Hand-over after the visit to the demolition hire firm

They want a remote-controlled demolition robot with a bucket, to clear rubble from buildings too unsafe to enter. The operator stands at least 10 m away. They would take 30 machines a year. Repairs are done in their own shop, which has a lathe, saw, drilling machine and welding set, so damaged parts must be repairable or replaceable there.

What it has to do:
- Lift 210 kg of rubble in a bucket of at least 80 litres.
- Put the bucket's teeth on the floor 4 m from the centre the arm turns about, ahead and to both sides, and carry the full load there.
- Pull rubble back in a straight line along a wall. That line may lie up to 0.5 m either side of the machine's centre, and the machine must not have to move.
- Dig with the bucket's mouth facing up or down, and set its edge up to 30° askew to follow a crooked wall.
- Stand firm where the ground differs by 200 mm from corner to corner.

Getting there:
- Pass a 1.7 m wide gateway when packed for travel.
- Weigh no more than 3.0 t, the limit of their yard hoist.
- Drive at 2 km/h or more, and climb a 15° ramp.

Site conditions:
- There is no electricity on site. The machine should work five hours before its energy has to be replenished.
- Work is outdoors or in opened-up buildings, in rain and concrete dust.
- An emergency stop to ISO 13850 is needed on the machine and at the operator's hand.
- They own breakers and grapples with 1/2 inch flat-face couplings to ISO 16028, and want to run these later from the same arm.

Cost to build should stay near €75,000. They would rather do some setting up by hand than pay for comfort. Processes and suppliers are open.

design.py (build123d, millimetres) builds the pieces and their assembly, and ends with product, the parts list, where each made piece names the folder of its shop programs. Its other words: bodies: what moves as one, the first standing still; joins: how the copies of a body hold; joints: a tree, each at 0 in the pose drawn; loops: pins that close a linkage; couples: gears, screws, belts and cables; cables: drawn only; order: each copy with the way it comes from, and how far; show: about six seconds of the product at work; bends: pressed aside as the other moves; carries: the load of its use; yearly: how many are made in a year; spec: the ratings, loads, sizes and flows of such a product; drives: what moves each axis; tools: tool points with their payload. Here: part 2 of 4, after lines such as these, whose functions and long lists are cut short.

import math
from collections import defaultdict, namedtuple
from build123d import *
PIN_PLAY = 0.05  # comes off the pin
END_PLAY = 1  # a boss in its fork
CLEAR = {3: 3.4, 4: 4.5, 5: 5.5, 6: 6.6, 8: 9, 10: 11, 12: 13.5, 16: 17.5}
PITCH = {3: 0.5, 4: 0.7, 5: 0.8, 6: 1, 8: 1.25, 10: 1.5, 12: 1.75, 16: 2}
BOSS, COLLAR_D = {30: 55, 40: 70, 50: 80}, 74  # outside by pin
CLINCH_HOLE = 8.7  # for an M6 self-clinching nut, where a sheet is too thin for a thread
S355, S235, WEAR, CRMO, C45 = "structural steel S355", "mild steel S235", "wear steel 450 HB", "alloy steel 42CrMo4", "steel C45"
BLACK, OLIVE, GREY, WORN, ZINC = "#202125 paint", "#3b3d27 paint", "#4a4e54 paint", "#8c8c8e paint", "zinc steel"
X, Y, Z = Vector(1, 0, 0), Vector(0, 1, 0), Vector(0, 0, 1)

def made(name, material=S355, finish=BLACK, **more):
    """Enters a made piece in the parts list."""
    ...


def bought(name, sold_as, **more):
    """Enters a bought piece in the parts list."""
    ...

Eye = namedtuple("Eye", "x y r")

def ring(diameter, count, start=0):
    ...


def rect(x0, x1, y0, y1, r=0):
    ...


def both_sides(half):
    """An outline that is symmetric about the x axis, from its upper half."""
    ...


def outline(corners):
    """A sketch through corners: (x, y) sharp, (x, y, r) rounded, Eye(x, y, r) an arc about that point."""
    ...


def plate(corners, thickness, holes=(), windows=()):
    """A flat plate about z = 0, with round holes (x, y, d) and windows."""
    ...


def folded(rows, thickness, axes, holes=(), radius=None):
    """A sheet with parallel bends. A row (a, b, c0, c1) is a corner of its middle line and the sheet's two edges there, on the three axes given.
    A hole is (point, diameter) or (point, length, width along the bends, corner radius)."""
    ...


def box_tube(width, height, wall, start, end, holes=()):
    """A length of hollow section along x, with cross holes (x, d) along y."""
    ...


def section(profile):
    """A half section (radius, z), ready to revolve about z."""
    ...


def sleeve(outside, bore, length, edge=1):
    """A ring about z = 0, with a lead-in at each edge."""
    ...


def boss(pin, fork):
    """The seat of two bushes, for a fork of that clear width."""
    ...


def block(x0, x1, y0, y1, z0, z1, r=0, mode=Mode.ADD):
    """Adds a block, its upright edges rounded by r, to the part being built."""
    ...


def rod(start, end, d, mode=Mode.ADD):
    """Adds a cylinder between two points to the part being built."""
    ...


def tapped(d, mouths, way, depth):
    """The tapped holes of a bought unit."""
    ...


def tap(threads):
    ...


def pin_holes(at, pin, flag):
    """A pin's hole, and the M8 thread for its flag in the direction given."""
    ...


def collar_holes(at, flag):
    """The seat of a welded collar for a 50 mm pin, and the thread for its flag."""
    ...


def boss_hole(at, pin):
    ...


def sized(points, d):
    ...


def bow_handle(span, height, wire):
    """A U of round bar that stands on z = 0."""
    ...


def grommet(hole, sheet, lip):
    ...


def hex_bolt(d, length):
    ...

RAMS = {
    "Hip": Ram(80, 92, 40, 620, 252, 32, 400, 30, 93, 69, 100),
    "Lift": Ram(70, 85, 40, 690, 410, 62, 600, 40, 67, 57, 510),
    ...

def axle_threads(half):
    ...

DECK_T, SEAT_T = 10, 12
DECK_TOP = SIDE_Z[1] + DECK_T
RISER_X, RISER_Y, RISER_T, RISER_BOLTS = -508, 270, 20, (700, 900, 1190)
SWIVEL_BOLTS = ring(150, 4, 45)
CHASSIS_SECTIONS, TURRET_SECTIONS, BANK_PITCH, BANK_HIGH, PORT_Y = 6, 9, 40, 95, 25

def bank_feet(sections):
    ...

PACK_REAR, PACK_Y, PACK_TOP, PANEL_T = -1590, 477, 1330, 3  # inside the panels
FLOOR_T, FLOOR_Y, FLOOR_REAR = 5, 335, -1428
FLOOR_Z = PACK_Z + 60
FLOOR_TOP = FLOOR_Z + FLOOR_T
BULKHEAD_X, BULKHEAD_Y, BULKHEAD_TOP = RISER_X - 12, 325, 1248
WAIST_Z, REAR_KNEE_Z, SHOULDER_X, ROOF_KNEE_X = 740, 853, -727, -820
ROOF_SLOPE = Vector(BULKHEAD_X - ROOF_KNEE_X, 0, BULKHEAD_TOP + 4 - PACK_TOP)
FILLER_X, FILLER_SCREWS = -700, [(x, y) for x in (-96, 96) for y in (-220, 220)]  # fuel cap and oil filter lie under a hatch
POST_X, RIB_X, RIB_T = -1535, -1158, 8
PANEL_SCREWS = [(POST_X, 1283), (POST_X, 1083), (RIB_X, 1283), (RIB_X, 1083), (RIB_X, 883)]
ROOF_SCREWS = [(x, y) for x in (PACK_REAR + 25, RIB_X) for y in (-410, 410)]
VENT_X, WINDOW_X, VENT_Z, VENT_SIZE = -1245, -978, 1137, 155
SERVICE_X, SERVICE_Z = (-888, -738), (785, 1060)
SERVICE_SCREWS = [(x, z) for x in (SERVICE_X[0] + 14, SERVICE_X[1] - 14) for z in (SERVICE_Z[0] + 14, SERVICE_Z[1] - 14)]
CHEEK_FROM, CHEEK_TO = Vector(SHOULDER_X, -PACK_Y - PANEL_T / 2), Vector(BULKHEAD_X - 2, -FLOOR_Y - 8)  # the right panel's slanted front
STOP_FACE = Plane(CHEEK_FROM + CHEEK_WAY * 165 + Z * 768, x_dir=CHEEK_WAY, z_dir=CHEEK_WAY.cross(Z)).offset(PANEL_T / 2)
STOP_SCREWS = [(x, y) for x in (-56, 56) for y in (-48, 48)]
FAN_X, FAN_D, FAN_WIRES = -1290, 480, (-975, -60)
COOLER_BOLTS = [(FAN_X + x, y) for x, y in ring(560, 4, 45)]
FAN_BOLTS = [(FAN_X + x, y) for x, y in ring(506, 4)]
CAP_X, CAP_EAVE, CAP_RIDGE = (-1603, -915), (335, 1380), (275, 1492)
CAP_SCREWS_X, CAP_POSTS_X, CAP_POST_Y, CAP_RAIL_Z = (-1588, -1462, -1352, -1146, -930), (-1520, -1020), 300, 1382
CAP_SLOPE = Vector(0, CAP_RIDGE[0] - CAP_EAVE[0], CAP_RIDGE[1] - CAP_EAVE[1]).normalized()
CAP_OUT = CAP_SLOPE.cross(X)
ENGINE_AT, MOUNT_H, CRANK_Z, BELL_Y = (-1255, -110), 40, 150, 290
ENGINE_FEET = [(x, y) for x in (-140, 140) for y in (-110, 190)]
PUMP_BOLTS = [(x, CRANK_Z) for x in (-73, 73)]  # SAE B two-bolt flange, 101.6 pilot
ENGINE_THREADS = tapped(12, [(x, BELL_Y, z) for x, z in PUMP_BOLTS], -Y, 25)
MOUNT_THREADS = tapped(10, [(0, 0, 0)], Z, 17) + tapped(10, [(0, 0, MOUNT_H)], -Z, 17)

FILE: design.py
OIL_AT, OIL_SIZE, OIL_T, OIL_BASE_T, OIL_LID_T, DRAIN_AT = (-715, 185), (330, 250, 510), 3, 12, 4, (-135, 0)
OIL_BOLTS = [(x, y) for x in (-110, 110) for y in (-OIL_SIZE[1] / 2 - 22,)] + [(-OIL_SIZE[0] / 2 - 22, 40)]
FUEL_AT, BATTERY_AT, FUSES_AT = (-715, -180), (-990, -120), (-1010, 170)
FUEL_BOLTS, BATTERY_BOLTS = [(x, y) for x in (-120, 120) for y in (-50, 70)], [(0, -105), (0, 105)]
FILTER_AT, FILTER_BOLTS, FILTER_SEAT_T = (FILLER_X - OIL_AT[0], 0), [(0, -55), (0, 55)], 10
FUSE_BOLTS, FUSE_HIGH = [(0, -55), (0, 55)], 62
FUSE_STUDS = [(0, y) for y in (-48, -16, 16, 48)] + [(-27, y) for y in (-32, 32)]  # feed, charge, board, fan; start, glow
FLOOR_FOLD, FLOOR_EDGE = Vector(0, FLOOR_Y, FLOOR_Z + FLOOR_T / 2), Vector(0, PACK_Y - 4, WAIST_Z - 4)
ISOLATOR_X, ISOLATOR_NECK, ISOLATOR_HIGH, ISOLATOR_STUDS, ISOLATOR_BOLTS = -820, 30, 60, (20, -20), [(-32, 0), (32, 0)]  # in the floor's left flank
ISOLATOR_FACE = Plane((FLOOR_FOLD + FLOOR_EDGE) / 2 + X * ISOLATOR_X, x_dir=X, z_dir=X.cross(FLOOR_EDGE - FLOOR_FOLD)).offset(FLOOR_T / 2)
COOLER_THREADS = tapped(8, [(x - FAN_X, y) for x, y in COOLER_BOLTS], -Z, 16)
PACK_BOX_AT = (-155, 1150)  # on the bulkhead


def roof_z(x):
    return PACK_TOP + max(x - ROOF_KNEE_X, 0) * ROOF_SLOPE.Z / ROOF_SLOPE.X


FILLER_FACE = Plane((FILLER_X, 0, roof_z(FILLER_X) + PANEL_T / 2), x_dir=ROOF_SLOPE, z_dir=ROOF_SLOPE.cross(Y)).offset(PANEL_T / 2)


def cap_screw_at(x, side, depth=0):
    """A place on the cap's slope, at that depth under its outer face."""
    point = Vector(x, *CAP_EAVE) + CAP_SLOPE * 36 + CAP_OUT * (PANEL_T / 2 - depth)
    return Vector(x, side * point.Y, point.Z)


@made("Bulkhead")
def make_bulkhead():
    holes = [(s * RISER_Y, z, 12) for s in (-1, 1) for z in RISER_BOLTS] + [(PACK_BOX_AT[0] + y, PACK_BOX_AT[1], CLEAR[8]) for y, _ in BOX_BOLTS]
    return plate(rect(-BULKHEAD_Y, BULKHEAD_Y, DECK_TOP + 8, BULKHEAD_TOP, 6), 12, holes + [(-200, 600, 40)])


@made("Pack rail")
def make_pack_rail():
    return box_tube(60, 60, 5, FLOOR_REAR + 25, BULKHEAD_X)


@made("Pack floor", S235)
def make_pack_floor():
    z = FLOOR_FOLD.Z
    half = [(FLOOR_EDGE.Y, FLOOR_EDGE.Z, -1500, SHOULDER_X), (FLOOR_Y, z, FLOOR_REAR, BULKHEAD_X)]
    units = ((ENGINE_AT, ENGINE_FEET, 10), (OIL_AT, OIL_BOLTS, 8), (FUEL_AT, FUEL_BOLTS, 8), (BATTERY_AT, BATTERY_BOLTS, 8), (FUSES_AT, FUSE_BOLTS, 8))
    holes = [((at[0] + x, at[1] + y, z), CLEAR[d]) for at, feet, d in units for x, y in feet]
    holes += [(ISOLATOR_FACE.origin, ISOLATOR_NECK + 1)] + [(ISOLATOR_FACE.from_local_coords(p), CLEAR[8]) for p in ISOLATOR_BOLTS]
    return folded(half + [(-y, *rest) for y, *rest in reversed(half)], FLOOR_T, (Y, Z, X), holes + [((-675, -26, z), 90, 170, 20), ((OIL_AT[0] + DRAIN_AT[0], OIL_AT[1], z), 44)])


@made("Pack rear wall", S235)
def make_pack_rear_wall():
    x, z = PACK_REAR - PANEL_T / 2, PACK_TOP - PANEL_T / 2
    foot = Vector(FLOOR_REAR - 6, FLOOR_Z - PANEL_T / 2)
    waist = foot + (Vector(x, REAR_KNEE_Z) - foot) * 0.48
    rows = [(a, foot.Y, -FLOOR_Y, FLOOR_Y) for a in (FLOOR_REAR + 18, foot.X)] + [(*p, -PACK_Y, PACK_Y) for p in ((waist.X, waist.Y), (x, REAR_KNEE_Z), (x, z), (x + 42, z))]
    louvres = [((x, y, 930 + 32 * k), 16, 260, 7) for y in (-160, 160) for k in range(6)]  # air inlet
    return folded(rows, PANEL_T, (X, Z, Y), louvres + [((a, b, z), CLINCH_HOLE) for a, b in ROOF_SCREWS[:2]])


@made("Pack post", S235)
def make_pack_post():
    return plate(rect(PACK_REAR, POST_X + 25, 880, PACK_TOP - 15), RIB_T, sized(PANEL_SCREWS[:2], 8))


@made("Pack rib", S235)
def make_pack_rib():
    y, z = PACK_Y - RIB_T / 2, PACK_TOP - RIB_T / 2
    rows = [(*p, -20, 20) for p in ((FLOOR_Y - 85, FLOOR_TOP + RIB_T / 2), (FLOOR_Y - 15, FLOOR_TOP + RIB_T / 2), (y, 800), (y, z), (385, z))]
    return folded(rows, RIB_T, (Y, Z, X), [((0, y, h), 8) for _, h in PANEL_SCREWS[2:]] + [((0, ROOF_SCREWS[1][1], z), 6)])


def side_panel(side):
    y = side * (PACK_Y + PANEL_T / 2)
    rows = [(PACK_REAR - PANEL_T, y, REAR_KNEE_Z, PACK_TOP), (-1511, y, WAIST_Z, PACK_TOP), (ROOF_KNEE_X - 3, y, WAIST_Z, PACK_TOP),
            (SHOULDER_X, y, WAIST_Z, roof_z(SHOULDER_X) - 1), (CHEEK_TO.X, -side * CHEEK_TO.Y, FLOOR_TOP, BULKHEAD_TOP + 3)]
    holes = [((x, y, z), CLEAR[8]) for x, z in PANEL_SCREWS] + [((VENT_X + 17 * (k - 4), y, VENT_Z), 10, VENT_SIZE, 3) for k in range(9)]
    if side < 0:
        holes += [((WINDOW_X, y, VENT_Z), VENT_SIZE, VENT_SIZE, 5), ((sum(SERVICE_X) / 2, y, sum(SERVICE_Z) / 2), 95, 220, 10), (STOP_FACE.origin, 80, 70, 8)]
        holes += [((x, y, z), CLINCH_HOLE) for x, z in SERVICE_SCREWS] + [(STOP_FACE.from_local_coords(p), CLINCH_HOLE) for p in STOP_SCREWS]
    return folded(rows, PANEL_T, (X, Y, Z), holes)


@made("Right panel", S235)
def make_right_panel():
    return side_panel(-1)


@made("Left panel", S235)
def make_left_panel():
    return side_panel(1)


@made("Sight window", "acrylic", "#2c2d2a plastic")
def make_sight_window():
    half = VENT_SIZE / 2 + 15
    return plate(rect(-half, half, -half, half, 8), 4)


@made("Service cover", S235)
def make_service_cover():
    return plate(rect(*SERVICE_X, *SERVICE_Z, 5), PANEL_T, sized(SERVICE_SCREWS, CLEAR[6]))


@made("Stop panel", S235)
def make_stop_panel():
    return plate(rect(-72, 72, -62, 62, 5), PANEL_T, [(0, 0, 22.3), *sized(STOP_SCREWS, CLEAR[6])])  # IEC 60947 22 mm panel hole


STOP_BUTTON = "emergency stop button 22 mm, 40 mm head, twist release, 2 NC"


@bought("Stop plate", "legend plate 60 mm for a 22 mm stop button", material="pa6", finish="light grey plastic", grams=4)
def make_stop_plate():
    return plate(rect(-30, 30, -30, 30, 14), 1, [(0, 0, 22.3)])


@bought("Stop body", STOP_BUTTON, material="pa6", finish="black plastic", grams=14, threads=[{"male": True, "d": 22, "pitch": 1.5, "from": [0, 0, -13], "to": [0, 0, -0.5]}])
def make_stop_body():
    with BuildPart() as part:
        rod((0, 0, 0), (0, 0, 11), 29.5)
        fillet(part.edges().group_by(Axis.Z)[-1], 1.2)
        rod((0, 0, 0), (0, 0, -13), 22)
        rod((0, 0, 5), (0, 0, 11), 18.34, Mode.SUBTRACT)
    return part.part


@bought("Stop head", STOP_BUTTON, material="pa6", finish="red plastic", grams=14)
def make_stop_head():
    with BuildPart() as part:
        rod((0, 0, 20), (0, 0, 39), 40)
        fillet(part.edges().group_by(Axis.Z)[-1], 9.5)
        fillet(part.edges().group_by(Axis.Z)[0], 1.5)
        rod((0, 0, 10.2), (0, 0, 36), 18.04)
    return part.part


@bought("Stop nut", STOP_BUTTON, material="pa6", finish="grey plastic", grams=4, threads=[{"male": False, "d": 22, "pitch": 1.5, "from": [0, 0, -8], "to": [0, 0, -2]}])
def make_stop_nut():
    with BuildPart() as part:
        rod((0, 0, -8), (0, 0, -2), 29)
        Hole(11)
        with PolarLocations(14.5, 12):
            Hole(1.45)
    return part.part


@bought("Stop contacts", STOP_BUTTON, material="pa6", finish="grey plastic", grams=28)
def make_stop_contacts():
    with BuildPart() as part:
        block(-14.75, 14.75, -14.75, 14.75, -19, -13, 2)
        with Locations((0, 0, -33)), GridLocations(10, 0, 2, 1):
            Box(9.7, 38, 28)
        with Locations((0, 0, -39)), GridLocations(10, 38, 2, 2):
            Box(4.5, 12, 4.5, mode=Mode.SUBTRACT)  # wire entries
        with Locations((0, 0, -47)), GridLocations(10, 28, 2, 2):
            Cylinder(3.25, 6, mode=Mode.SUBTRACT)
            with Locations((0, 0, 2.2)):
                Cylinder(2.75, 2.4)  # terminal screws
            with Locations((0, 0, 1)):
                Box(5.5, 1, 1.6, mode=Mode.SUBTRACT)
    return part.part


@made("Pack roof", S235)
def make_pack_roof():
    z, half = PACK_TOP + PANEL_T / 2, PACK_Y + PANEL_T
    rows = [(x, roof_z(x) + PANEL_T / 2, -y, y) for x, y in ((PACK_REAR - PANEL_T, half), (ROOF_KNEE_X, half), (SHOULDER_X, half), (RISER_X - 2, FLOOR_Y + 4))]
    holes = [((FAN_X, 0, z), FAN_D - 30), ((ENGINE_AT[0] - 150, ENGINE_AT[1] - 260, z), 56), ((*FAN_WIRES, z), 20)]
    holes += [((*p, z), d) for points, d in ((ROOF_SCREWS, CLEAR[6]), (COOLER_BOLTS, CLEAR[8]), (FAN_BOLTS, CLINCH_HOLE)) for p in points]
    holes += [(FILLER_FACE.origin, 160, 560, 20)] + [(FILLER_FACE.from_local_coords(p), CLINCH_HOLE) for p in FILLER_SCREWS]
    return folded(rows, PANEL_T, (X, Z, Y), holes)


@made("Filler hatch", S235)
def make_filler_hatch():
    return plate(rect(-110, 110, -305, 305, 12), PANEL_T, sized(FILLER_SCREWS, CLEAR[6]))


@made("Cap post", S235)
def make_cap_post():
    return box_tube(30, 30, 3, 0, CAP_RAIL_Z - PACK_TOP - PANEL_T)


@made("Cap rail", S235)
def make_cap_rail():
    half, middle, z = (CAP_X[1] - CAP_X[0]) / 2, sum(CAP_X) / 2, CAP_RAIL_Z + PANEL_T / 2
    seat = cap_screw_at(0, 1, 1.5 * PANEL_T)
    heel, toe = seat - CAP_SLOPE * ((seat.Z - z) / CAP_SLOPE.Z), seat + CAP_SLOPE * 75
    rows = [(*p, -half, half) for p in ((CAP_POST_Y - 22, z), (heel.Y, z), (toe.Y, toe.Z))]
    return folded(rows, PANEL_T, (Y, Z, X), [(seat + X * (middle - x), CLINCH_HOLE) for x in CAP_SCREWS_X])


def cap_screws(side, depth=0):
    return [cap_screw_at(x if side < 0 else sum(CAP_X) - x, side, depth) for x in CAP_SCREWS_X]


@made("Cap", S235, GREY)
def make_cap():
    rows = [(s * y, z, *CAP_X) for s, (y, z) in ((-1, CAP_EAVE), (-1, CAP_RIDGE), (1, CAP_RIDGE), (1, CAP_EAVE))]
    return folded(rows, PANEL_T, (Y, Z, X), [(p, CLEAR[6]) for s in (-1, 1) for p in cap_screws(s)] + [(cap_screw_at(ENGINE_AT[0] - 150, -1), 148, 76, 16)])


FAN = "fan motor 12 V 180 W with 440 mm axial wheel in a ring shroud with finger guard"


@bought("Fan shroud", FAN, material="steel", finish="#8e1620 paint", grams=4200)
def make_fan_shroud():
    r = FAN_D / 2
    with BuildPart() as part:
        revolve(section([(r - 14, 0), (r + 24, 0), (r + 24, 3), (r, 3), (r, 95), (r - 3, 95), (r - 3, 3), (r - 14, 3)]), Axis.Z)
        block(1 - r, r - 1, -8, 8, 87, 93)
        block(-8, 8, 1 - r, r - 1, 87, 93)
        for radius in range(64, 230, 11):  # finger guard
            revolve(section([(radius, 90), (radius + 2, 90), (radius + 2, 92), (radius, 92)]), Axis.Z)
        rod((0, 0, 62), (0, 0, 125), 110)
        rod((0, 0, 62), (0, 0, 100), 12.1, Mode.SUBTRACT)
        rod((0, 0, 79.9), (0, 0, 100.1), 61, Mode.SUBTRACT)
        with Locations([(x - FAN_X, y) for x, y in FAN_BOLTS]):
            Hole(CLEAR[6] / 2)
    return part.part


@bought("Fan wheel", FAN, material="PA6-GF30", finish="black plastic", grams=900)
def make_fan_wheel():
    with BuildPart() as part:
        rod((0, 0, 14), (0, 0, 60), 120)
        rod((0, 0, 60), (0, 0, 80), 12)
        rod((0, 0, 80), (0, 0, 100), 60)
        with Locations((0, 0, 37)), PolarLocations(130, 7):
            Box(170, 56, 3, rotation=(35, 0, 0))
    return part.part


@bought("Cooler", "combined water and oil cooler 460 x 460 x 65, 20 kW", material="aluminium", finish="aluminium", grams=17000, threads=COOLER_THREADS)
def make_cooler():
    with BuildPart() as part:
        block(-230, 230, -230, 230, -65, 0, 10)
        with Locations((0, 0, -32)), GridLocations(28, 0, 12, 1):
            Box(14, 360, 70, mode=Mode.SUBTRACT)
        tap(COOLER_THREADS)
    return part.part


@bought("Engine", "three-cylinder diesel engine 1.1 l, 18.5 kW at 3000 rpm, with starter, 40 A alternator, oil pressure and coolant temperature senders, air filter, silencer and SAE B pump drive", material="cast iron", finish=GREY, grams=128000, threads=ENGINE_THREADS)
def make_engine():
    """The crank lies along y; z = 0 is under the feet"""
    with BuildPart() as part:
        block(-95, 95, -170, 170, -25, 70, 25)  # sump
        block(-110, 110, -190, 200, 70, 340, 15)  # crankcase
        block(-85, 85, -180, 180, 340, 430, 12)  # head
        block(-55, 55, -170, 170, 430, 485, 30)  # rocker cover
        for x, y in ENGINE_FEET:
            block(min(x / 2, 1.18 * x), max(x / 2, 1.18 * x), y - 28, y + 8 + 20, 0, 10, 6)
        rod((0, 200, CRANK_Z), (0, 255, CRANK_Z), 250)  # flywheel housing
        rod((0, 255, CRANK_Z), (0, BELL_Y, CRANK_Z), 190)
        rod((0, -225, CRANK_Z), (0, -190, CRANK_Z), 130)  # pulley
        rod((150, -200, 330), (150, -60, 330), 120)  # alternator
        rod((140, -30, 215), (140, 140, 215), 85)  # starter
        rod((140, -10, 450), (140, 240, 450), 130)  # air filter
        rod((-150, -290, 410), (-150, 100, 410), 140)  # silencer
        rod((-150, -260, 410), (-150, -260, 660), 42)  # tail pipe
        rod((-175, 20, 200), (-110, 20, 200), 76)  # oil filter
        rod((0, BELL_Y - 12, CRANK_Z), (0, BELL_Y, CRANK_Z), 101.7, Mode.SUBTRACT)
        for x, y in ENGINE_FEET:
            rod((x, y, 0), (x, y, 10), CLEAR[10], Mode.SUBTRACT)
        tap(ENGINE_THREADS)
    return part.part


@bought("Engine mount", "rubber buffer 50 x 40, two M10 inserts", material="rubber NR", finish="black rubber", grams=160, threads=MOUNT_THREADS)
def make_engine_mount():
    with BuildPart() as part:
        rod((0, 0, 0), (0, 0, MOUNT_H), 50)
        tap(MOUNT_THREADS)
    return part.part


@bought("Pump", "load-sensing axial piston pump 28 cc with power limiter, 250 bar, SAE B", material="cast iron", finish=BLACK, grams=16000)
def make_pump():
    with BuildPart() as part:
        extrude(outline([Eye(-73, 0, 16), Eye(0, -1, 60), Eye(73, 0, 16), Eye(0, 1, 60)]), amount=15, dir=Z)
        rod((0, 0, -9), (0, 0, 0), 101.6)
        block(-55, 55, -62, 62, 15, 190, 25)
        block(-25, 25, 62, 100, 80, 180)  # pressure and flow regulator
        with Locations([(x, 0) for x, _ in PUMP_BOLTS]):
            Hole(CLEAR[12] / 2)
    return part.part


@made("Oil tank base", S235)
def make_oil_tank_base():
    x, y = OIL_SIZE[0] / 2, OIL_SIZE[1] / 2
    return plate(rect(-x - 38, x + 8, -y - 38, y + 8, 8), OIL_BASE_T, [(*DRAIN_AT, 12), *sized(OIL_BOLTS, 8)])


@made("Oil tank wall", S235)
def make_oil_tank_wall():
    x, y = (OIL_SIZE[0] - OIL_T) / 2, (OIL_SIZE[1] - OIL_T) / 2
    return folded([(*p, 0, OIL_SIZE[2]) for p in ((-x + OIL_T / 2, y), (x, y), (x, -y))], OIL_T, (X, Y, Z))


@made("Oil tank lid", S235)
def make_oil_tank_lid():
    x, y = OIL_SIZE[0] / 2 + 6, OIL_SIZE[1] / 2 + 6
    return plate(rect(-x, x, -y, y, 8), OIL_LID_T, [(*FILTER_AT, 83)])


@made("Filter seat", S235)
def make_filter_seat():
    """The lid closes its threads from below."""
    return plate(rect(-70, 70, -70, 70, 40), FILTER_SEAT_T, [(0, 0, 81), *sized(FILTER_BOLTS, 8)])


@bought("Drain plug", "sump drain plug M12 x 1.75 with captive seal", material="steel", finish=ZINC, grams=35, threads=[{"male": True, "d": 12, "pitch": PITCH[12], "from": [0, 0, 0], "to": [0, 0, -12]}])
def make_drain_plug():
    return hex_bolt(12, 12)


@bought("Oil filter", "tank-top return and suction filter with filler and breather, 100 l/min", material="aluminium", finish="aluminium", grams=2600)
def make_oil_filter():
    with BuildPart() as part:
        revolve(section([(0, -440), (18, -440), (18, -240), (40, -240), (40, 0), (68, 0), (68, 8), (42, 8), (42, 60), (30, 72), (0, 72)]), Axis.Z)
        with Locations(FILTER_BOLTS):
            Hole(CLEAR[8] / 2)
    return part.part


@bought("Fuel tank", "diesel tank 24 l with cap and four M8 inserts", material="HDPE", finish="white plastic", grams=3400, threads=tapped(8, FUEL_BOLTS, Z, 14))
def make_fuel_tank():
    with BuildPart() as part:
        block(-165, 165, -105, 105, 0, 400, 30)
        block(-160, 160, -100, 100, 18, 395, 25, Mode.SUBTRACT)
        cap = (FILLER_X - FUEL_AT[0], 0)
        rod((*cap, 400), (*cap, 435), 70)
        rod((*cap, 390), (*cap, 435), 4, Mode.SUBTRACT)  # vent
        tap(tapped(8, FUEL_BOLTS, Z, 14))
    return part.part


@bought("Battery", "starter battery 12 V 60 Ah in hold-down tray", material="PP", finish="black plastic", grams=16000, threads=tapped(8, BATTERY_BOLTS, Z, 14))
def make_battery():
    with BuildPart() as part:
        block(-87, 87, -121, 121, 0, 175, 8)  # EN 50342 size L2
        for y in (-95, 95):
            rod((55, y, 175), (55, y, 192), 18)
        tap(tapped(8, BATTERY_BOLTS, Z, 14))
    return part.part


@bought("Fuse box", "sealed fuse box 12 V, with one 60 A, two 40 A and two 20 A fuses, and 70 A start and glow relays", material="PA6-GF30", finish="black plastic", grams=320, threads=tapped(8, FUSE_BOLTS, Z, 14))
def make_fuse_box():
    with BuildPart() as part:
        block(-40, 40, -70, 70, 0, FUSE_HIGH - 12, 8)
        for p in FUSE_STUDS:
            rod((*p, FUSE_HIGH - 12), (*p, FUSE_HIGH), 18)
        tap(tapped(8, FUSE_BOLTS, Z, 14))
    return part.part


@bought("Isolator", "main isolator switch 12 V 250 A, lockable, IP67, two M8 inserts", material="PA6-GF30", finish="black plastic", grams=350, threads=tapped(8, ISOLATOR_BOLTS, Z, 14))
def make_isolator():
    with BuildPart() as part:
        block(-45, 45, -30, 30, 0, ISOLATOR_HIGH - 15, 8)
        for x in ISOLATOR_STUDS:
            rod((x, 0, ISOLATOR_HIGH - 15), (x, 0, ISOLATOR_HIGH), 18)
        rod((0, 0, 0), (0, 0, -15), ISOLATOR_NECK)
        block(-14, 14, -4, 4, -40, -15, 3)  # the handle turns a quarter turn
        rod((0, -4, -30), (0, 4, -30), 8, Mode.SUBTRACT)  # for a padlock
        tap(tapped(8, ISOLATOR_BOLTS, Z, 14))
    return part.part


# ================================================================ electronics
BOARD, BOARD_T = (170, 110), 1.6
BOARD_SCREWS = [(x, y) for x in (-80, 0, 80) for y in (-50, 50)]
SOCKET_PEGS = [(77.9, y + s * 4.2) for y in (-35, 35) for s in (-1, 1)] + [(79.92, -14.35), (79.92, 14.35), (-79.92, -2.36), (-79.92, 2.36), (-79.92, 35)]  # Molex Mini-Fit and Micro-Fit
BOX, BOX_POST = (210, 150, 55), 18
BOX_BOLTS, LID_SCREWS = [(-50, 0), (50, 0)], [(x, y) for x in (-97, 97) for y in (-67, 67)]
BOX_GLANDS, GLAND_Z = (-35, 0, 35), 26
BOX_THREADS = tapped(8, BOX_BOLTS, Z, 11) + tapped(3, [(*p, BOX_POST) for p in BOARD_SCREWS], -Z, 9) + tapped(4, [(*p, BOX[2]) for p in LID_SCREWS], -Z, 12)
ENCLOSURE = "die-cast enclosure 210 x 150 x 58, IP66, with gasket and cable glands"


@made("Driver board", "FR4", "green")
def make_driver_board():
    with BuildPart() as part:
        with BuildSketch():
            Rectangle(*BOARD)
            with Locations(BOARD_SCREWS):
                Circle(3.2 / 2, mode=Mode.SUBTRACT)
            with Locations(SOCKET_PEGS):
                Circle(3 / 2, mode=Mode.SUBTRACT)
        extrude(amount=BOARD_T)
    return part.part


@bought("Board box", ENCLOSURE, material="aluminium", finish="aluminium", grams=620, threads=BOX_THREADS)
def make_board_box():
    x, y = BOX[0] / 2, BOX[1] / 2
    with BuildPart() as part:
        block(-x, x, -y, y, 0, BOX[2], 8)
        block(3 - x, x - 3, 3 - y, y - 3, 3, BOX[2], 5, Mode.SUBTRACT)
        for points, d, high in ((BOX_BOLTS, 16, 13), (BOARD_SCREWS, 7, BOX_POST), (LID_SCREWS, 13, BOX[2])):
            for p in points:
                rod((*p, 1), (*p, high), d)
        for across_box in BOX_GLANDS:
            for s in (-1, 1):
                rod((s * (x - 1), across_box, GLAND_Z), (s * (x + 18), across_box, GLAND_Z), 24)
                rod((s * (x - 4), across_box, GLAND_Z), (s * (x + 18), across_box, GLAND_Z), 14, Mode.SUBTRACT)
        tap(BOX_THREADS)
    return part.part


@bought("Box lid", ENCLOSURE, material="aluminium", finish="aluminium", grams=250)
def make_box_lid():
    return plate(rect(-BOX[0] / 2, BOX[0] / 2, -BOX[1] / 2, BOX[1] / 2, 8), 3, sized(LID_SCREWS, CLEAR[4]))


@bought("Grommet", "cable grommet for a 20 mm hole in 3 mm sheet", material="rubber EPDM", finish="black rubber", grams=3)
def make_grommet():
    return grommet(20, PANEL_T, 2.5)


@bought("Receiver", "radio remote control receiver, CAN, two safety relays, 12 V 5 W, IP66, sold with a transmitter with stop button", material="PA6-GF30", finish="yellow plastic", grams=1200, threads=tapped(8, BOX_BOLTS, Z, 12))
def make_receiver():
    with BuildPart() as part:
        block(-95, 95, -65, 65, 0, 75, 12)
        for x in BOX_GLANDS[::2]:
            rod((x, -65, GLAND_Z), (x, -85, GLAND_Z), 24)
        tap(tapped(8, BOX_BOLTS, Z, 12))
    return part.part


# ================================================================ slewing drives: z = 0 is the ring's free face, the housing's is at the top
Slewing = namedtuple("Slewing", "bore wheel outside foot high worm_z worm_r worm_half worm_case ring_bolts case_bolts bolt ratio pilot motor_bolts motor_d motor_long hand")
SLEW_DRIVE = Slewing(160, 195, 235, 40, 130, 76, 32, 150, 52, ring(280, 12, 15), [p for k, p in enumerate(ring(410, 24)) if k % 12 in (0, 1, 3, 9, 11)] + [(0, 218), (0, -218)], 16, 62, 82.55, 106.4, 84, 150, 1)  # SAE A motor flange
ROTATOR = Slewing(40, 108, 132, 14, 85, 48, 22, 95, 36, ring(120, 10, 90), [(x, y) for x in (-30, 30) for y in (-114, 114)] + [(x, y) for x in (-100, 100) for y in (-52, 52)], 12, 73, 50, 86, 64, 125, -1)
SLEW_UNIT = "enclosed slewing drive 14 inch, four-point ball race, self-locking worm gearbox 62:1"
ROTATOR_UNIT = "enclosed slewing drive 7 inch, four-point ball race, self-locking worm gearbox 73:1"
SLEW_MOTOR, ROTATOR_MOTOR = "orbital hydraulic motor 125 cc, 240 N m, SAE A, with cross-port reliefs", "orbital hydraulic motor 50 cc, 88 N m"
SHAFT_D, SHAFT_LONG, MOTOR_FLANGE = 25, 45, 15
ROTATOR_RING_THREADS = tapped(12, ROTATOR.ring_bolts, Z, 24)


def worm_x(drive):
    return -drive.wheel - drive.worm_r - 1


def housing_threads(drive):
    motor = [(worm_x(drive) + s * drive.motor_bolts / 2, drive.hand * drive.worm_half, drive.worm_z) for s in (-1, 1)]
    return tapped(drive.bolt, [(*p, drive.high) for p in drive.case_bolts], -Z, 1.5 * drive.bolt) + tapped(10, motor, Y * -drive.hand, 18)


def race(drive, play):
    r, z = drive.wheel + play, drive.foot
    return [(r, z + play), (r, z + 4 - play), (r + 5, z + 4 - play), (r + 5, z + 9 + play), (r, z + 9 + play), (r, drive.high - 1.75 * drive.bolt + play)]


def slewing_housing(drive):
    x, z, s, half = worm_x(drive), drive.worm_z, drive.hand, drive.hand * drive.worm_half
    inside = race(drive, 0.1)
    with BuildPart() as part:
        rod((0, 0, drive.foot + 0.1), (0, 0, drive.high), 2 * drive.outside)
        rod((x, -half, z), (x, half, z), 2 * drive.worm_case)
        block(x - drive.motor_bolts / 2 - 12, x + drive.motor_bolts / 2 + 12, half - 22 * s, half, z - 22, z + 22)
        block(x - drive.motor_bolts, x + drive.motor_bolts / 2 + 14, half, half + s * drive.motor_long, 0, drive.high, mode=Mode.SUBTRACT)
        revolve(section([(0, drive.foot + 0.1), *inside, (drive.bore, inside[-1][1]), (drive.bore, drive.high), (0, drive.high)]), Axis.Z, mode=Mode.SUBTRACT)
        rod((0, 0, 0), (0, 0, drive.foot + 0.1), 2 * drive.outside - 28, Mode.SUBTRACT)
        rod((x, 15 * s - half, z), (x, half - 15 * s, z), 2 * drive.worm_r + 0.1, Mode.SUBTRACT)
        rod((x, 0, z), (x, half, z), SHAFT_D + 6, Mode.SUBTRACT)
        rod((x, half - 7 * s, z), (x, half, z), drive.pilot + 0.1, Mode.SUBTRACT)
        block(x, 0, -30, 30, z - 12, z + 12, mode=Mode.SUBTRACT)  # the mesh
        tap(housing_threads(drive))
    return part.part


def worm(drive):
    """z = 0 is the motor's flange, as for the motor and its shaft."""
    with BuildPart() as part:
        rod((0, 0, -15.1), (0, 0, 15.1 - 2 * drive.worm_half), 2 * drive.worm_r)
        rod((0, 0, 0), (0, 0, -SHAFT_LONG - 1), SHAFT_D, Mode.SUBTRACT)
        block(0, SHAFT_D / 2 + 2, -4, 4, -SHAFT_LONG - 1, 0, mode=Mode.SUBTRACT)
    return part.part


def orbital_case(drive):
    ear, r = drive.motor_bolts / 2, drive.motor_d / 2
    with BuildPart() as part:
        extrude(outline([Eye(-ear, 0, 12), Eye(0, -1, r + 1), Eye(ear, 0, 12), Eye(0, 1, r + 1)]), amount=MOTOR_FLANGE, dir=Z)
        rod((0, 0, -6), (0, 0, 0), drive.pilot)
        rod((0, 0, 0), (0, 0, drive.motor_long), drive.motor_d)
        rod((0, 0, drive.motor_long - 45), (0, 0, drive.motor_long - 20), drive.motor_d + 4)  # gear set
        rod((0, 0, -6), (0, 0, 60), SHAFT_D + 0.1, Mode.SUBTRACT)
        rod((0, 0, 29.9), (0, 0, 60.1), 41, Mode.SUBTRACT)
        with Locations((-ear, 0), (ear, 0)):
            Hole(CLEAR[10] / 2)
    return part.part


def orbital_shaft():
    with BuildPart() as part:
        rod((0, 0, -SHAFT_LONG), (0, 0, 30), SHAFT_D)
        rod((0, 0, 30), (0, 0, 60), 40)
        block(0, SHAFT_D / 2 + 2, -4, 4, -SHAFT_LONG, -17)  # key
    return part.part


@bought("Slew ring", SLEW_UNIT, material="steel", finish=BLACK, grams=38000)
def make_slew_ring():
    rim, flange = race(SLEW_DRIVE, 0), 25
    with BuildPart() as part:
        revolve(section([(120, 0), (220, 0), (220, SLEW_DRIVE.foot), *rim, (SLEW_DRIVE.bore, rim[-1][1]), (SLEW_DRIVE.bore, flange), (120, flange)]), Axis.Z)
        with Locations(SLEW_DRIVE.ring_bolts):
            Hole(CLEAR[16] / 2)
    return part.part


@bought("Slew housing", SLEW_UNIT, material="ductile iron", finish=GREY, grams=45000, threads=housing_threads(SLEW_DRIVE))
def make_slew_housing():
    return slewing_housing(SLEW_DRIVE)


@bought("Slew worm", SLEW_UNIT, material="hardened steel", finish="steel", grams=6000)
def make_slew_worm():
    return worm(SLEW_DRIVE)


@bought("Slew motor", SLEW_MOTOR, material="cast iron", finish=BLACK, grams=6000)
def make_slew_motor():
    return orbital_case(SLEW_DRIVE)


@bought("Slew motor shaft", SLEW_MOTOR, material="hardened steel", finish="steel", grams=600)
def make_slew_motor_shaft():
    return orbital_shaft()


@bought("Rotator ring", ROTATOR_UNIT, material="steel", finish=GREY, grams=11000, threads=ROTATOR_RING_THREADS)
def make_rotator_ring():
    rim = race(ROTATOR, 0)
    with BuildPart() as part:
        revolve(section([(ROTATOR.bore, 0), (125, 0), (125, ROTATOR.foot - 3), (ROTATOR.wheel, ROTATOR.foot - 3), *rim[1:], (ROTATOR.bore, rim[-1][1])]), Axis.Z)
        tap(ROTATOR_RING_THREADS)
    return part.part


@bought("Rotator housing", ROTATOR_UNIT, material="ductile iron", finish="#6f6f68 paint", grams=12000, threads=housing_threads(ROTATOR))
def make_rotator_housing():
    return slewing_housing(ROTATOR)


@bought("Rotator worm", ROTATOR_UNIT, material="hardened steel", finish="steel", grams=1700)
def make_rotator_worm():
    return worm(ROTATOR)


@bought("Rotator motor", ROTATOR_MOTOR, material="cast iron", finish="#6f6f68 paint", grams=2400)
def make_rotator_motor():
    return orbital_case(ROTATOR)


@bought("Rotator motor shaft", ROTATOR_MOTOR, material="hardened steel", finish="steel", grams=600)
def make_rotator_motor_shaft():
    return orbital_shaft()


SWIVEL = "four-way hydraulic swivel, 250 bar, with six-way slip ring, 20 A"
SWIVEL_SCREWS = [(0, -68), (0, 68)]
SWIVEL_THREADS = tapped(10, [(*p, SLEW_DRIVE.high) for p in SWIVEL_SCREWS], -Z, 15)


@bought("Swivel stem", SWIVEL, material="steel", finish=ZINC, grams=8000)
def make_swivel_stem():
    with BuildPart() as part:
        revolve(section([(0, -90), (50, -90), (50, 0), (90, 0), (90, 15), (30, 15), (30, 100), (36, 100), (36, 110), (0, 110)]), Axis.Z)
        with Locations(SWIVEL_BOLTS):
            Hole(CLEAR[10] / 2)
    return part.part


@bought("Swivel barrel", SWIVEL, material="steel", finish=ZINC, grams=7000, threads=SWIVEL_THREADS)
def make_swivel_barrel():
    top = SLEW_DRIVE.high
    with BuildPart() as part:
        revolve(section([(30.05, 15.2), (50, 15.2), (50, top + 65), (0, top + 65), (0, 110.2), (36.5, 110.2), (36.5, 99.8), (30.05, 99.8)]), Axis.Z)
        block(-16, 16, -84, 84, top - 15, top, 8)  # torque arm
        tap(SWIVEL_THREADS)
    return part.part


# ================================================================ turret: x forward from the slew axis, z from the floor
RING_Z = DECK_TOP + SEAT_T
BASE_Z, BASE_T, BASE_FRONT = RING_Z + SLEW_DRIVE.high, 20, 330
BASE_TOP = BASE_Z + BASE_T
BOOM_FOOT, LIFT_FOOT, BOOM_FORK, LUG_T, LIFT_Y = (-40, 850), (245, 835), 194, 15, 146
CABINET_X, CABINET_Y, CABINET_TOP, BOX_FLOOR_T = (-440, -140), (-458, -215), 1257, 6
DOOR_SCREWS = [(x, z) for x in (CABINET_X[0] + 20, CABINET_X[1] - 20) for z in (770, 1200)]
CABINET_BOX_Z, RECEIVER_Z = 930, 1175
HOOD_Y, HOOD_REAR, HOOD_FOOT = (215, 450), -430, BASE_TOP + 12
HOOD_LINE = [(-95, 1252), (130, 1078), (312, 905), (412, 810)]  # under the roof, from its crown to the nose
HOOD_SCREWS, HOOD_SCREW_Z = (-380, -50, 270), BASE_TOP + 34
TURRET_BANK = (-170, 410, BASE_TOP + BOX_FLOOR_T)
LAMPS = [(-175, -335, CABINET_TOP + PANEL_T), (-140, 315, HOOD_LINE[0][1] + PANEL_T)]
LAMP_W, LAMP_Z, AERIAL_AT = 170, 45, (-300, -405)
SLEW_HOSES, CABINET_WAY_Z, ROOF_WAY, HOOD_WAY = (-335, 195), 760, (-245, -335), (-210, 315)


@made("Turret base")
def make_turret_base():
    corners = both_sides([(BASE_FRONT, 205, 20), (90, 285, 40), (-330, 285, 30), (-400, 200, 30)])
    return plate(corners, BASE_T, [(0, 0, 104), (*SLEW_HOSES, 54), *sized(SLEW_DRIVE.case_bolts, CLEAR[16]), *sized(SWIVEL_SCREWS, CLEAR[10])])


@made("Turret apron", S235)
def make_turret_apron():
    return folded([(*p, BASE_Z - 42, BASE_Z) for p in both_sides([(-120, 272), (88, 272), (BASE_FRONT - 12, 196)])], 8, (X, Y, Z))


@made("Turret cheek")
def make_turret_cheek():
    corners = [(-190, BASE_TOP), (BASE_FRONT - 12, BASE_TOP), Eye(*LIFT_FOOT, 50), (120, 790, 60), Eye(*BOOM_FOOT, 68)]
    return plate(corners, LUG_T, collar_holes(BOOM_FOOT, -90) + [(*LIFT_FOOT, 40)])


@made("Lift lug")
def make_lift_lug():
    return plate([(165, BASE_TOP), (BASE_FRONT - 12, BASE_TOP), Eye(*LIFT_FOOT, 50)], LUG_T, pin_holes(LIFT_FOOT, 40, -90))


@made("Cabinet floor", S235)
def make_cabinet_floor():
    return plate(rect(*CABINET_X, *CABINET_Y, 6), BOX_FLOOR_T)

@made("Cabinet shell", S235)
def make_cabinet_shell():
    (x0, x1), (y0, y1), half, middle = CABINET_X, CABINET_Y, PANEL_T / 2, sum(CABINET_X) / 2
    rows = [(*p, BASE_TOP + BOX_FLOOR_T, CABINET_TOP) for p in ((x0 + half, y0), (x0 + half, y1 - half), (x1 - half, y1 - half), (x1 - half, y0))]
    holes = [(p, CLEAR[8]) for a, _ in BOX_BOLTS for p in ((middle, y1, CABINET_BOX_Z + a), (middle + a, y1, RECEIVER_Z))]
    return folded(rows, PANEL_T, (X, Y, Z), holes + [((middle, y1, CABINET_WAY_Z), 80, 40, 12)])


@made("Cabinet roof", S235)
def make_cabinet_roof():
    return plate(rect(*CABINET_X, *CABINET_Y, 6), PANEL_T, [(*AERIAL_AT, CLEAR[8]), (*ROOF_WAY, 20)])


@made("Door strip", S235)
def make_door_strip():
    return plate(rect(-17, 17, 735, 1235), 6, [(0, z, 6) for _, z in DOOR_SCREWS[:2]])


@made("Cabinet door", S235)
def make_cabinet_door():
    return plate(rect(*CABINET_X, BASE_TOP + 4, CABINET_TOP + PANEL_T, 6), PANEL_T, sized(DOOR_SCREWS, CLEAR[6]))


@made("Hood tray", S235)
def make_hood_tray():
    y1, z = HOOD_Y[1] - PANEL_T - BOX_FLOOR_T / 2, BASE_TOP + BOX_FLOOR_T / 2
    rows = [(240, z, HOOD_REAR + 12, 295), (y1, z, HOOD_REAR + 12, 295), (y1, z + 50, HOOD_REAR + 12, 295)]
    return folded(rows, BOX_FLOOR_T, (Y, Z, X), [((x, y1, HOOD_SCREW_Z), 6) for x in HOOD_SCREWS])


@made("Valve stand")
def make_valve_stand():
    x, z = TURRET_BANK[0], TURRET_BANK[2]
    return plate(rect(x - 225, x + 225, z, z + 330), 8, [(x + a, z + 260 + b, CLEAR[8]) for a, b in bank_feet(TURRET_SECTIONS)], [rect(x - 170, x + 170, z + 20, z + 105, 20)])


@made("Hood outer wall", S235)
def make_hood_outer_wall():
    y = HOOD_Y[1] - PANEL_T / 2
    rows = [(HOOD_REAR + PANEL_T, y, HOOD_FOOT, HOOD_LINE[0][1])] + [(x, y, HOOD_FOOT, z - drop) for (x, z), drop in zip(HOOD_LINE[:3], (0.5, 0.3, 3))]
    rows.append((HOOD_LINE[3][0], HOOD_Y[0] + PANEL_T + 0.6, HOOD_FOOT, HOOD_LINE[3][1] - 1.5))
    return folded(rows, PANEL_T, (X, Y, Z), [((x, y, HOOD_SCREW_Z), CLEAR[6]) for x in HOOD_SCREWS])


@made("Hood inner wall", S235)
def make_hood_inner_wall():
    x, y, top = HOOD_REAR + PANEL_T / 2, HOOD_Y[0] + PANEL_T / 2, HOOD_LINE[0][1]
    rows = [(x, HOOD_Y[1], HOOD_FOOT, top), (x, y, HOOD_FOOT, top)] + [(a, y, HOOD_FOOT, z - 0.5) for a, z in HOOD_LINE]
    return folded(rows, PANEL_T, (X, Y, Z), [((-170, y, HOOD_FOOT), 460, 680, 25)])  # hose way


@made("Hood roof", S235)
def make_hood_roof():
    line = [Vector(HOOD_REAR, HOOD_LINE[0][1]), *map(Vector, HOOD_LINE)]
    crown, nose = line[1] + Vector(0.5, PANEL_T / 2), line[4] + Vector(1.1, 1.1)
    knee = line[2] + Vector(1, 1.2)
    corner = knee + (nose - knee) * ((line[3].X - line[2].X) / (line[4].X - line[2].X))
    rows = [(HOOD_REAR, crown.Y, *HOOD_Y)] + [(p.X, p.Y, *HOOD_Y) for p in (crown, knee, corner)] + [(nose.X, nose.Y, HOOD_Y[0], HOOD_Y[0] + 8)]
    return folded(rows, PANEL_T, (X, Z, Y), [((*HOOD_WAY, crown.Y), 20)])


@made("Lamp guard", S235)
def make_lamp_guard():
    y = LAMP_W / 2 + 2
    rows = [(-y, 0, -40, 30), (-y, 82, -40, 38), (y, 82, -40, 38), (y, 0, -40, 30)]
    return folded(rows, 4, (Y, Z, X), [((0, s * y, LAMP_Z), CLEAR[6]) for s in (-1, 1)])


LAMP = "LED work lamp, 6 LEDs, 12 V 18 W, IP67"
LAMP_THREADS = tapped(6, [(0, LAMP_W / 2, 0)], -Y, 10) + tapped(6, [(0, -LAMP_W / 2, 0)], Y, 10)


@bought("Lamp", LAMP, material="aluminium", finish="black paint", grams=420, threads=LAMP_THREADS)
def make_lamp():
    with BuildPart() as part:
        block(-28, 24, -LAMP_W / 2, LAMP_W / 2, -23, 23, 4)
        tap(LAMP_THREADS)
    return part.part


@bought("Lamp lens", LAMP, material="PC", finish="white plastic", grams=20)
def make_lamp_lens():
    with BuildPart() as part:
        with BuildSketch(Plane.YZ.offset(24)):
            with GridLocations(22, 0, 6, 1):
                Circle(13)
        extrude(amount=3)
    return part.part


@bought("Aerial", "low-profile radio aerial 433 MHz, M8 mount", material="ABS", finish="black plastic", grams=150, threads=tapped(8, [(0, 0)], Z, 14))
def make_aerial():
    with BuildPart() as part:
        revolve(section([(0, 0), (26, 0), (26, 60), (20, 66), (20, 115), (14, 120), (0, 120)]), Axis.Z)
        tap(tapped(8, [(0, 0)], Z, 14))
    return part.part


# ================================================================ first boom: x from its foot to its head
BOOM_HEAD, LIFT_PIN, BOOM_RAM = (910, 0), (900, 130), (125, -135)
BOOM_INSIDE, BOOM_T, FLANGE_T, BOOM_FRONT, RAM_FORK = 170, 10, 8, -50, 62
BOOM_RIBS = (70, 250)  # behind the ends of the lugs
HOSE_GUIDE, BOOM_GUIDE = (72, 84, 8), (830, 44, 168)  # span, height, wire; its place on the boom's back


@made("Hose guide", S235)
def make_hose_guide():
    return bow_handle(*HOSE_GUIDE)


@made("Boom side")
def make_boom_side():
    corners = [Eye(0, 0, 62), Eye(*BOOM_HEAD, 62), Eye(*LIFT_PIN, 54), (640, 168, 300)]
    return plate(corners, BOOM_T, [boss_hole((0, 0), 50), boss_hole(BOOM_HEAD, 50), boss_hole(LIFT_PIN, 40)])


@made("Boom front")
def make_boom_front():
    z = BOOM_FRONT + FLANGE_T / 2
    return folded([(*p, -BOOM_INSIDE / 2, BOOM_INSIDE / 2) for p in ((50, z), (735, z), (835, 60))], FLANGE_T, (X, Z, Y), radius=20)


@made("Boom back")
def make_boom_back():
    return folded([(*p, -BOOM_INSIDE / 2, BOOM_INSIDE / 2) for p in ((30, 52), (690, BOOM_GUIDE[2] - FLANGE_T / 2), (850, BOOM_GUIDE[2] - FLANGE_T / 2))], FLANGE_T, (X, Z, Y), radius=20)


@made("Boom rib")
def make_boom_rib():
    low = BOOM_FRONT + FLANGE_T
    return plate(rect(-BOOM_INSIDE / 2, BOOM_INSIDE / 2, low, low + 90, 10), 10)


@made("Boom boss")
def make_boom_boss():
    return boss(50, BOOM_FORK)


@made("Lift boss")
def make_lift_boss():
    return boss(40, 2 * LIFT_Y - RAMS["Lift"].eye_width)


@made("Lift shaft", CRMO, "steel")
def make_lift_shaft():
    half = LIFT_Y + RAMS["Lift"].eye_width / 2 + 0.5
    with BuildPart() as part:
        Cylinder((40 - PIN_PLAY) / 2, 2 * half)
        chamfer(part.edges().filter_by(GeomType.CIRCLE), 1)
        tap(axle_threads(half))
    return part.part


@made("Shaft cap", S355, ZINC)
def make_shaft_cap():
    with BuildPart() as part:
        Cylinder(29, 8)
        Hole(CLEAR[12] / 2)
    return part.part


@made("Boom lug")
def make_boom_lug():
    return plate([(60, BOOM_FRONT), Eye(*BOOM_RAM, 42), (180, -90, 30), (260, BOOM_FRONT - 8), (260, BOOM_FRONT)], LUG_T, pin_holes(BOOM_RAM, 40, 100))


# ================================================================ second boom: lower knuckle, offset beam with its parallel rod, upper knuckle
KNUCKLE_RAM, LOWER_YAW, BEAM_LONG, BEAM_SIZE = (115, -208), (285, -80), 780, 120
YAW_FORK, YAW_EAR_T, YAW_R, WEB_BACK, YAW_WEB_T = 146, 20, 60, 72, 12
ROD_Y, ROD_Z, ROD_FORK, SMALL_LUG_T = 170, -68, 42, 12  # the parallel rod, from the beam's axis
OFFSET_FOOT, OFFSET_EYE, OFFSET_Z, OFFSET_FORK = (-40, 215), (600, 112), 8, 50
TUBE_START, TUBE_WALL = 50, 8  # the beam's tube, from a yaw pin
TUBE_END_T = TUBE_START - BOSS[50] / 2
SHELF_X = (85, LOWER_YAW[0] - WEB_BACK - YAW_WEB_T)
STICK_PIVOT, TRUNNION, STICK_FORK = (255, 70), (-65, 265), 152  # in the upper knuckle, from its yaw pin
BRACE_LEGS, BRACE_T, BRACE_FOOT = (115, 70), 10, (WEB_BACK + YAW_WEB_T, -55)  # inside the angle


@made("Knuckle side")
def make_knuckle_side():
    heel = (80, 93, 15)  # meets the lift boss just past the upper stop
    corners = [Eye(0, 0, 60), Eye(*KNUCKLE_RAM, 42), (LOWER_YAW[0], -250, 60), (LOWER_YAW[0], 28, 15), heel]
    return plate(corners, LUG_T, collar_holes((0, 0), -30) + pin_holes(KNUCKLE_RAM, 40, 110))


@made("Pin collar")
def make_pin_collar():
    return sleeve(COLLAR_D, 50, LUG_T)


def yaw_ear(half, shoulder):
    return plate([(-WEB_BACK, -half), (shoulder, -half), Eye(0, 0, YAW_R), (shoulder, half), (-WEB_BACK, half)], YAW_EAR_T, pin_holes((0, 0), 50, 180))


def yaw_web(half):
    high = YAW_FORK / 2 + YAW_EAR_T
    return plate(rect(-half, half, -high, high), YAW_WEB_T)


@made("Knuckle ear")
def make_knuckle_ear():
    return yaw_ear(BOOM_FORK / 2, -5)


@made("Knuckle web")
def make_knuckle_web():
    return yaw_web(BOOM_FORK / 2)


@made("Knuckle shelf")
def make_knuckle_shelf():
    """Backs up a lug of the offset cylinder from side to side."""
    return plate(rect(*SHELF_X, -BOOM_FORK / 2, BOOM_FORK / 2), SMALL_LUG_T)


@made("Knuckle lug")
def make_knuckle_lug():
    top, low = LOWER_YAW[1] + OFFSET_Z - OFFSET_FORK / 2 - SMALL_LUG_T, LOWER_YAW[1] - YAW_FORK / 2 - YAW_EAR_T
    return plate([Eye(*KNUCKLE_RAM, 42), (SHELF_X[1], low), (SHELF_X[1], top), (SHELF_X[0], top)], LUG_T, [(*KNUCKLE_RAM, 40)])


def side_lug(pin, wall, x0, x1, flag):
    """A lug that stands on a wall at y, from x0 to x1."""
    return plate([(x0, wall), (x1, wall), Eye(*pin, 32)], SMALL_LUG_T, pin_holes(pin, 30, flag))


@made("Lower rod lug")
def make_lower_rod_lug():
    return side_lug((0, ROD_Y), BOOM_FORK / 2 + LUG_T, -85, 0, -130)


@made("Upper rod lug")
def make_upper_rod_lug():
    return side_lug((0, ROD_Y), STICK_FORK / 2 + LUG_T, 18, 110, -50)


@made("Offset foot lug")
def make_offset_foot_lug():
    return side_lug(OFFSET_FOOT, BOOM_FORK / 2 + LUG_T, -200, -WEB_BACK, -125)


@made("Offset eye lug")
def make_offset_eye_lug():
    return side_lug(OFFSET_EYE, BEAM_SIZE / 2, OFFSET_EYE[0] - 90, OFFSET_EYE[0] + 125, -150)


@made("Offset tube")
def make_offset_tube():
    return box_tube(BEAM_SIZE, BEAM_SIZE, TUBE_WALL, TUBE_START, BEAM_LONG - TUBE_START)


@made("Offset end")
def make_offset_end():
    """Closes the tube between the straps, and bears on the boss."""
    half = (BEAM_SIZE - TUBE_WALL) / 2
    return plate(rect(-half, half, -BEAM_SIZE / 2, BEAM_SIZE / 2), TUBE_END_T)


@made("Offset strap")
def make_offset_strap():
    return plate([Eye(0, 0, YAW_R - 2), (230, -36, 25), (230, 36, 25)], 10, [boss_hole((0, 0), 50)])


@made("Yaw boss")
def make_yaw_boss():
    return boss(50, YAW_FORK)


@made("Parallel rod")
def make_parallel_rod():
    corners = [Eye(0, 0, 42), (75, -32, 60), (BEAM_LONG - 75, -32, 60), Eye(BEAM_LONG, 0, 42), (BEAM_LONG - 75, 32, 60), (75, 32, 60)]
    return plate(corners, LUG_T, [boss_hole((x, 0), 30) for x in (0, BEAM_LONG)])


@made("Rod boss")
def make_rod_boss():
    return boss(30, ROD_FORK)


@made("Elbow side")
def make_elbow_side():
    corners = [(16, -108, 10), (130, -108, 80), Eye(*STICK_PIVOT, 64), (110, 170, 120), Eye(*TRUNNION, 48), (-60, 130, 30), (16, 100, 15)]
    return plate(corners, LUG_T, collar_holes(STICK_PIVOT, 200) + pin_holes(TRUNNION, 40, -55))


@made("Elbow ear")
def make_elbow_ear():
    return yaw_ear(STICK_FORK / 2, -20)


@made("Elbow web")
def make_elbow_web():
    return yaw_web(STICK_FORK / 2)


@made("Elbow brace")
def make_elbow_brace():
    """An angle that closes the web to a vented box between the sides, against the stick's twist."""
    (long, short), half = BRACE_LEGS, BRACE_T / 2
    rows = [(*p, -STICK_FORK / 2, STICK_FORK / 2) for p in ((0, -half), (long + half, -half), (long + half, short))]
    return folded(rows, BRACE_T, (X, Z, Y), [((2 * BRACE_T, 0, -half), BRACE_T)])


# ================================================================ stick: x from its pivot to the tool pivot
TOOL_PIVOT, STICK_LEVER, TOOL_RAM, ROCKER_PIVOT = (1230, 0), (-175, 165), (30, 195), (1005, 35)
STICK_INSIDE, STICK_T, ROCKER_LONG, LINK_LONG = 128, 10, 270, 240
STICK_HALF, LINK_Y = STICK_INSIDE / 2 + STICK_T, (STICK_FORK - END_PLAY + RAM_FORK) / 4
MANIFOLD_X, MANIFOLD_Z, MANIFOLD_DEEP, PIPE_END_X = (250, 570), (-50, 20), 70, 470
MANIFOLD_BOLTS = [(x, -15) for x in (MANIFOLD_X[0] + 25, MANIFOLD_X[1] - 25)]
GUARD_SCREWS = [(x, -15) for x in (MANIFOLD_X[0] + 60, MANIFOLD_X[1] - 60)]


@made("Stick side")
def make_stick_side():
    corners = [Eye(0, 0, 60), (975, -92, 300), Eye(*TOOL_PIVOT, 48), Eye(*ROCKER_PIVOT, 48), (900, 72, 100), (210, 125, 120), Eye(*TOOL_RAM, 42), (-70, 185, 80), Eye(*STICK_LEVER, 42)]
    holes = [boss_hole((0, 0), 50), boss_hole(TOOL_PIVOT, 40), boss_hole(ROCKER_PIVOT, 40), (985, -38, 44), *sized(MANIFOLD_BOLTS, 8)]
    return plate(corners, STICK_T, holes + pin_holes(TOOL_RAM, 40, -45) + pin_holes(STICK_LEVER, 40, -15))


@made("Stick top")
def make_stick_top():
    return folded([(*p, -STICK_INSIDE / 2, STICK_INSIDE / 2) for p in ((48, 30), (200, 112), (955, 54))], FLANGE_T, (X, Z, Y), radius=20)


@made("Stick bottom")
def make_stick_bottom():
    return folded([(*p, -STICK_INSIDE / 2, STICK_INSIDE / 2) for p in ((30, -49), (972, -78), (1188, -42))], FLANGE_T, (X, Z, Y), radius=20)


@made("Stick boss")
def make_stick_boss():
    return boss(50, STICK_FORK)


@made("Nose boss")
def make_nose_boss():
    return boss(40, STICK_FORK)


@made("Stick spacer")
def make_stick_spacer():
    return sleeve(BOSS[40], 40, (STICK_INSIDE - RAM_FORK) / 2)


MANIFOLD_THREADS = tapped(6, [(x - sum(MANIFOLD_X) / 2, 0, MANIFOLD_DEEP) for x, _ in GUARD_SCREWS], -Z, 12)


@bought("Manifold", "hydraulic distribution manifold, 4 lines G3/8, 250 bar", material="aluminium", finish=BLACK, grams=3800, threads=MANIFOLD_THREADS)
def make_manifold():
    half, high = (MANIFOLD_X[1] - MANIFOLD_X[0]) / 2, (MANIFOLD_Z[1] - MANIFOLD_Z[0]) / 2
    with BuildPart() as part:
        block(-half, half, -high, high, 0, MANIFOLD_DEEP, 4)
        with Locations([(x - sum(MANIFOLD_X) / 2, 0, MANIFOLD_DEEP) for x, _ in MANIFOLD_BOLTS]):
            CounterBoreHole(CLEAR[8] / 2, 7.5, MANIFOLD_DEEP - 50)
        tap(MANIFOLD_THREADS)
    return part.part


@made("Manifold guard", S235)
def make_manifold_guard():
    z = MANIFOLD_DEEP + 2
    rows = [(*p, -42, 42) for p in ((-275, z), (162, z), (182, z - 20))]
    return folded(rows, 4, (X, Z, Y), [((x - sum(MANIFOLD_X) / 2, 0, z), CLEAR[6]) for x, _ in GUARD_SCREWS])


@made("Rocker")
def make_rocker():
    corners = [Eye(0, 0, 38), (ROCKER_LONG / 2, -18, 300), Eye(ROCKER_LONG, 0, 38), (ROCKER_LONG / 2, 55, 300)]
    return plate(corners, LUG_T, pin_holes((0, 0), 40, 10) + pin_holes((ROCKER_LONG, 0), 40, 170))


@made("Rocker bridge")
def make_rocker_bridge():
    return plate(rect(-20, 20, -STICK_FORK / 2, STICK_FORK / 2), 8)


@made("Link bridge")
def make_link_bridge():
    return plate(rect(-45, 45, LUG_T / 2 - LINK_Y, LINK_Y - LUG_T / 2), 12)


@made("Link plate")
def make_link_plate():
    corners = [Eye(0, 0, 47), (LINK_LONG / 2, -28, 200), Eye(LINK_LONG, 0, 47), (LINK_LONG / 2, 28, 200)]
    return plate(corners, LUG_T, [boss_hole((x, 0), 40) for x in (0, LINK_LONG)])


@made("Link boss")
def make_link_boss():
    return boss(40, (STICK_FORK - RAM_FORK) / 2 + END_PLAY / 2)


# ================================================================ wrist: x along the roll axis, from the tool pivot
HEAD_PIN, HEAD_FRONT, TILT_X, ROLL_Z = (-46, 246), 70, 125, 100
HEAD_WEB_T = 25
TILT_FORK, TILT_EAR_T, YOKE_BACK, YOKE_T = 142, 20, 75, 20
TILT_TRUNNION, TILT_EYE, TILT_RAM_FORK, TILT_EYE_FORK = (-40, 160), (10, 155), 110, 40
ROLL_FACE = YOKE_BACK + YOKE_T + ROTATOR.high  # from the tilt axis
HOOK, LOCK, COUPLER_W, COUPLER_T = (95, 165), (105, -115), 200, 20  # from the rotator's face
COUPLINGS_Y, COUPLINGS_Z, COUPLING_BOLTS = (-42, 42), -100, [(-16, -117), (16, -117)]  # oil for a breaker or a grapple
HOSE_BLOCK_BOLTS, HOSE_BLOCK_PORTS = [(-122, -22), (-122, 22)], (-44, 0, 44, 80)
ROLL_SWIVEL = "two-way hydraulic swivel G3/8, 250 bar"  # takes the tool's oil through the rotator
ROLL_BORE, ROLL_SWIVEL_BOLTS, ROLL_SWIVEL_EAR = 60, [(0, -50), (0, 50)], 8
ROLL_SWIVEL_HEAD, ROLL_PORTS_X, ROLL_PORTS_WAY, ROLL_PORT_HALF = (70, 37), 50, -30, 13  # diameter and height; the inlets look down to the left
STEM_SQUARE, STEM_PLAY, STEM_PROUD, STEM_PORTS = 44, 0.5, 32, 20  # the coupler turns the stem


@made("Head cheek")
def make_head_cheek():
    return plate([Eye(0, 0, 46), (HEAD_FRONT, 5, 10), (HEAD_FRONT, 205, 20), Eye(*HEAD_PIN, 42), (-52, 120, 200)], LUG_T, pin_holes((0, 0), 40, 100) + pin_holes(HEAD_PIN, 40, -50))


@made("Head web")
def make_head_web():
    return plate(rect(-STICK_FORK / 2, STICK_FORK / 2, -72, 80), HEAD_WEB_T)


@made("Head ear")
def make_head_ear():
    back, half = HEAD_FRONT - TILT_X, STICK_FORK / 2 + LUG_T
    return plate([(back, -half), Eye(0, 0, 50), (back, half)], LUG_T, [boss_hole((0, 0), 40)])


@made("Tilt boss")
def make_tilt_boss():
    return boss(40, TILT_FORK)


@made("Trunnion lug")
def make_trunnion_lug():
    return side_lug(TILT_TRUNNION, STICK_FORK / 2 + LUG_T, -45, HEAD_FRONT, -55)


@made("Tilt plate")
def make_tilt_plate():
    return plate(rect(-138, 138, -138, 138, 30), YOKE_T, [(0, 0, ROLL_BORE), *sized(ROTATOR.case_bolts, CLEAR[12]), *sized(HOSE_BLOCK_BOLTS, 6), *sized(ROLL_SWIVEL_BOLTS, 8)])


@made("Tilt ear")
def make_tilt_ear():
    return plate([Eye(0, 0, 44), (YOKE_BACK, -70), (YOKE_BACK, 70)], TILT_EAR_T, pin_holes((0, 0), 40, 0))


@made("Tilt lug")
def make_tilt_lug():
    return plate([Eye(*TILT_EYE, 29), (YOKE_BACK, 60), (YOKE_BACK, 136)], SMALL_LUG_T, pin_holes(TILT_EYE, 30, -42))


@bought("Hose block", "bulkhead hose block, 4 lines G1/4, 250 bar", material="steel", finish=ZINC, grams=1100)
def make_hose_block():
    with BuildPart() as part:
        block(-11, 11, -58, 94, 0, 30)
        for y in HOSE_BLOCK_PORTS:
            rod((0, y, 30), (0, y, 60), 18)
        with Locations([(0, y) for _, y in HOSE_BLOCK_BOLTS]):
            Hole(CLEAR[6] / 2)
    return part.part


def stem_square(play=0):
    half = (STEM_SQUARE + play) / 2
    return rect(-half, half, -half, half, 6)


def stem_journal(play):
    """The half section of what turns inside the swivel's barrel; z = 0 is the rotator's face."""
    return [(0, 10), (18 + play, 10), (18 + play, 100 - play), (22 + play, 100 - play), (22 + play, 110 + play), (0, 110 + play)]
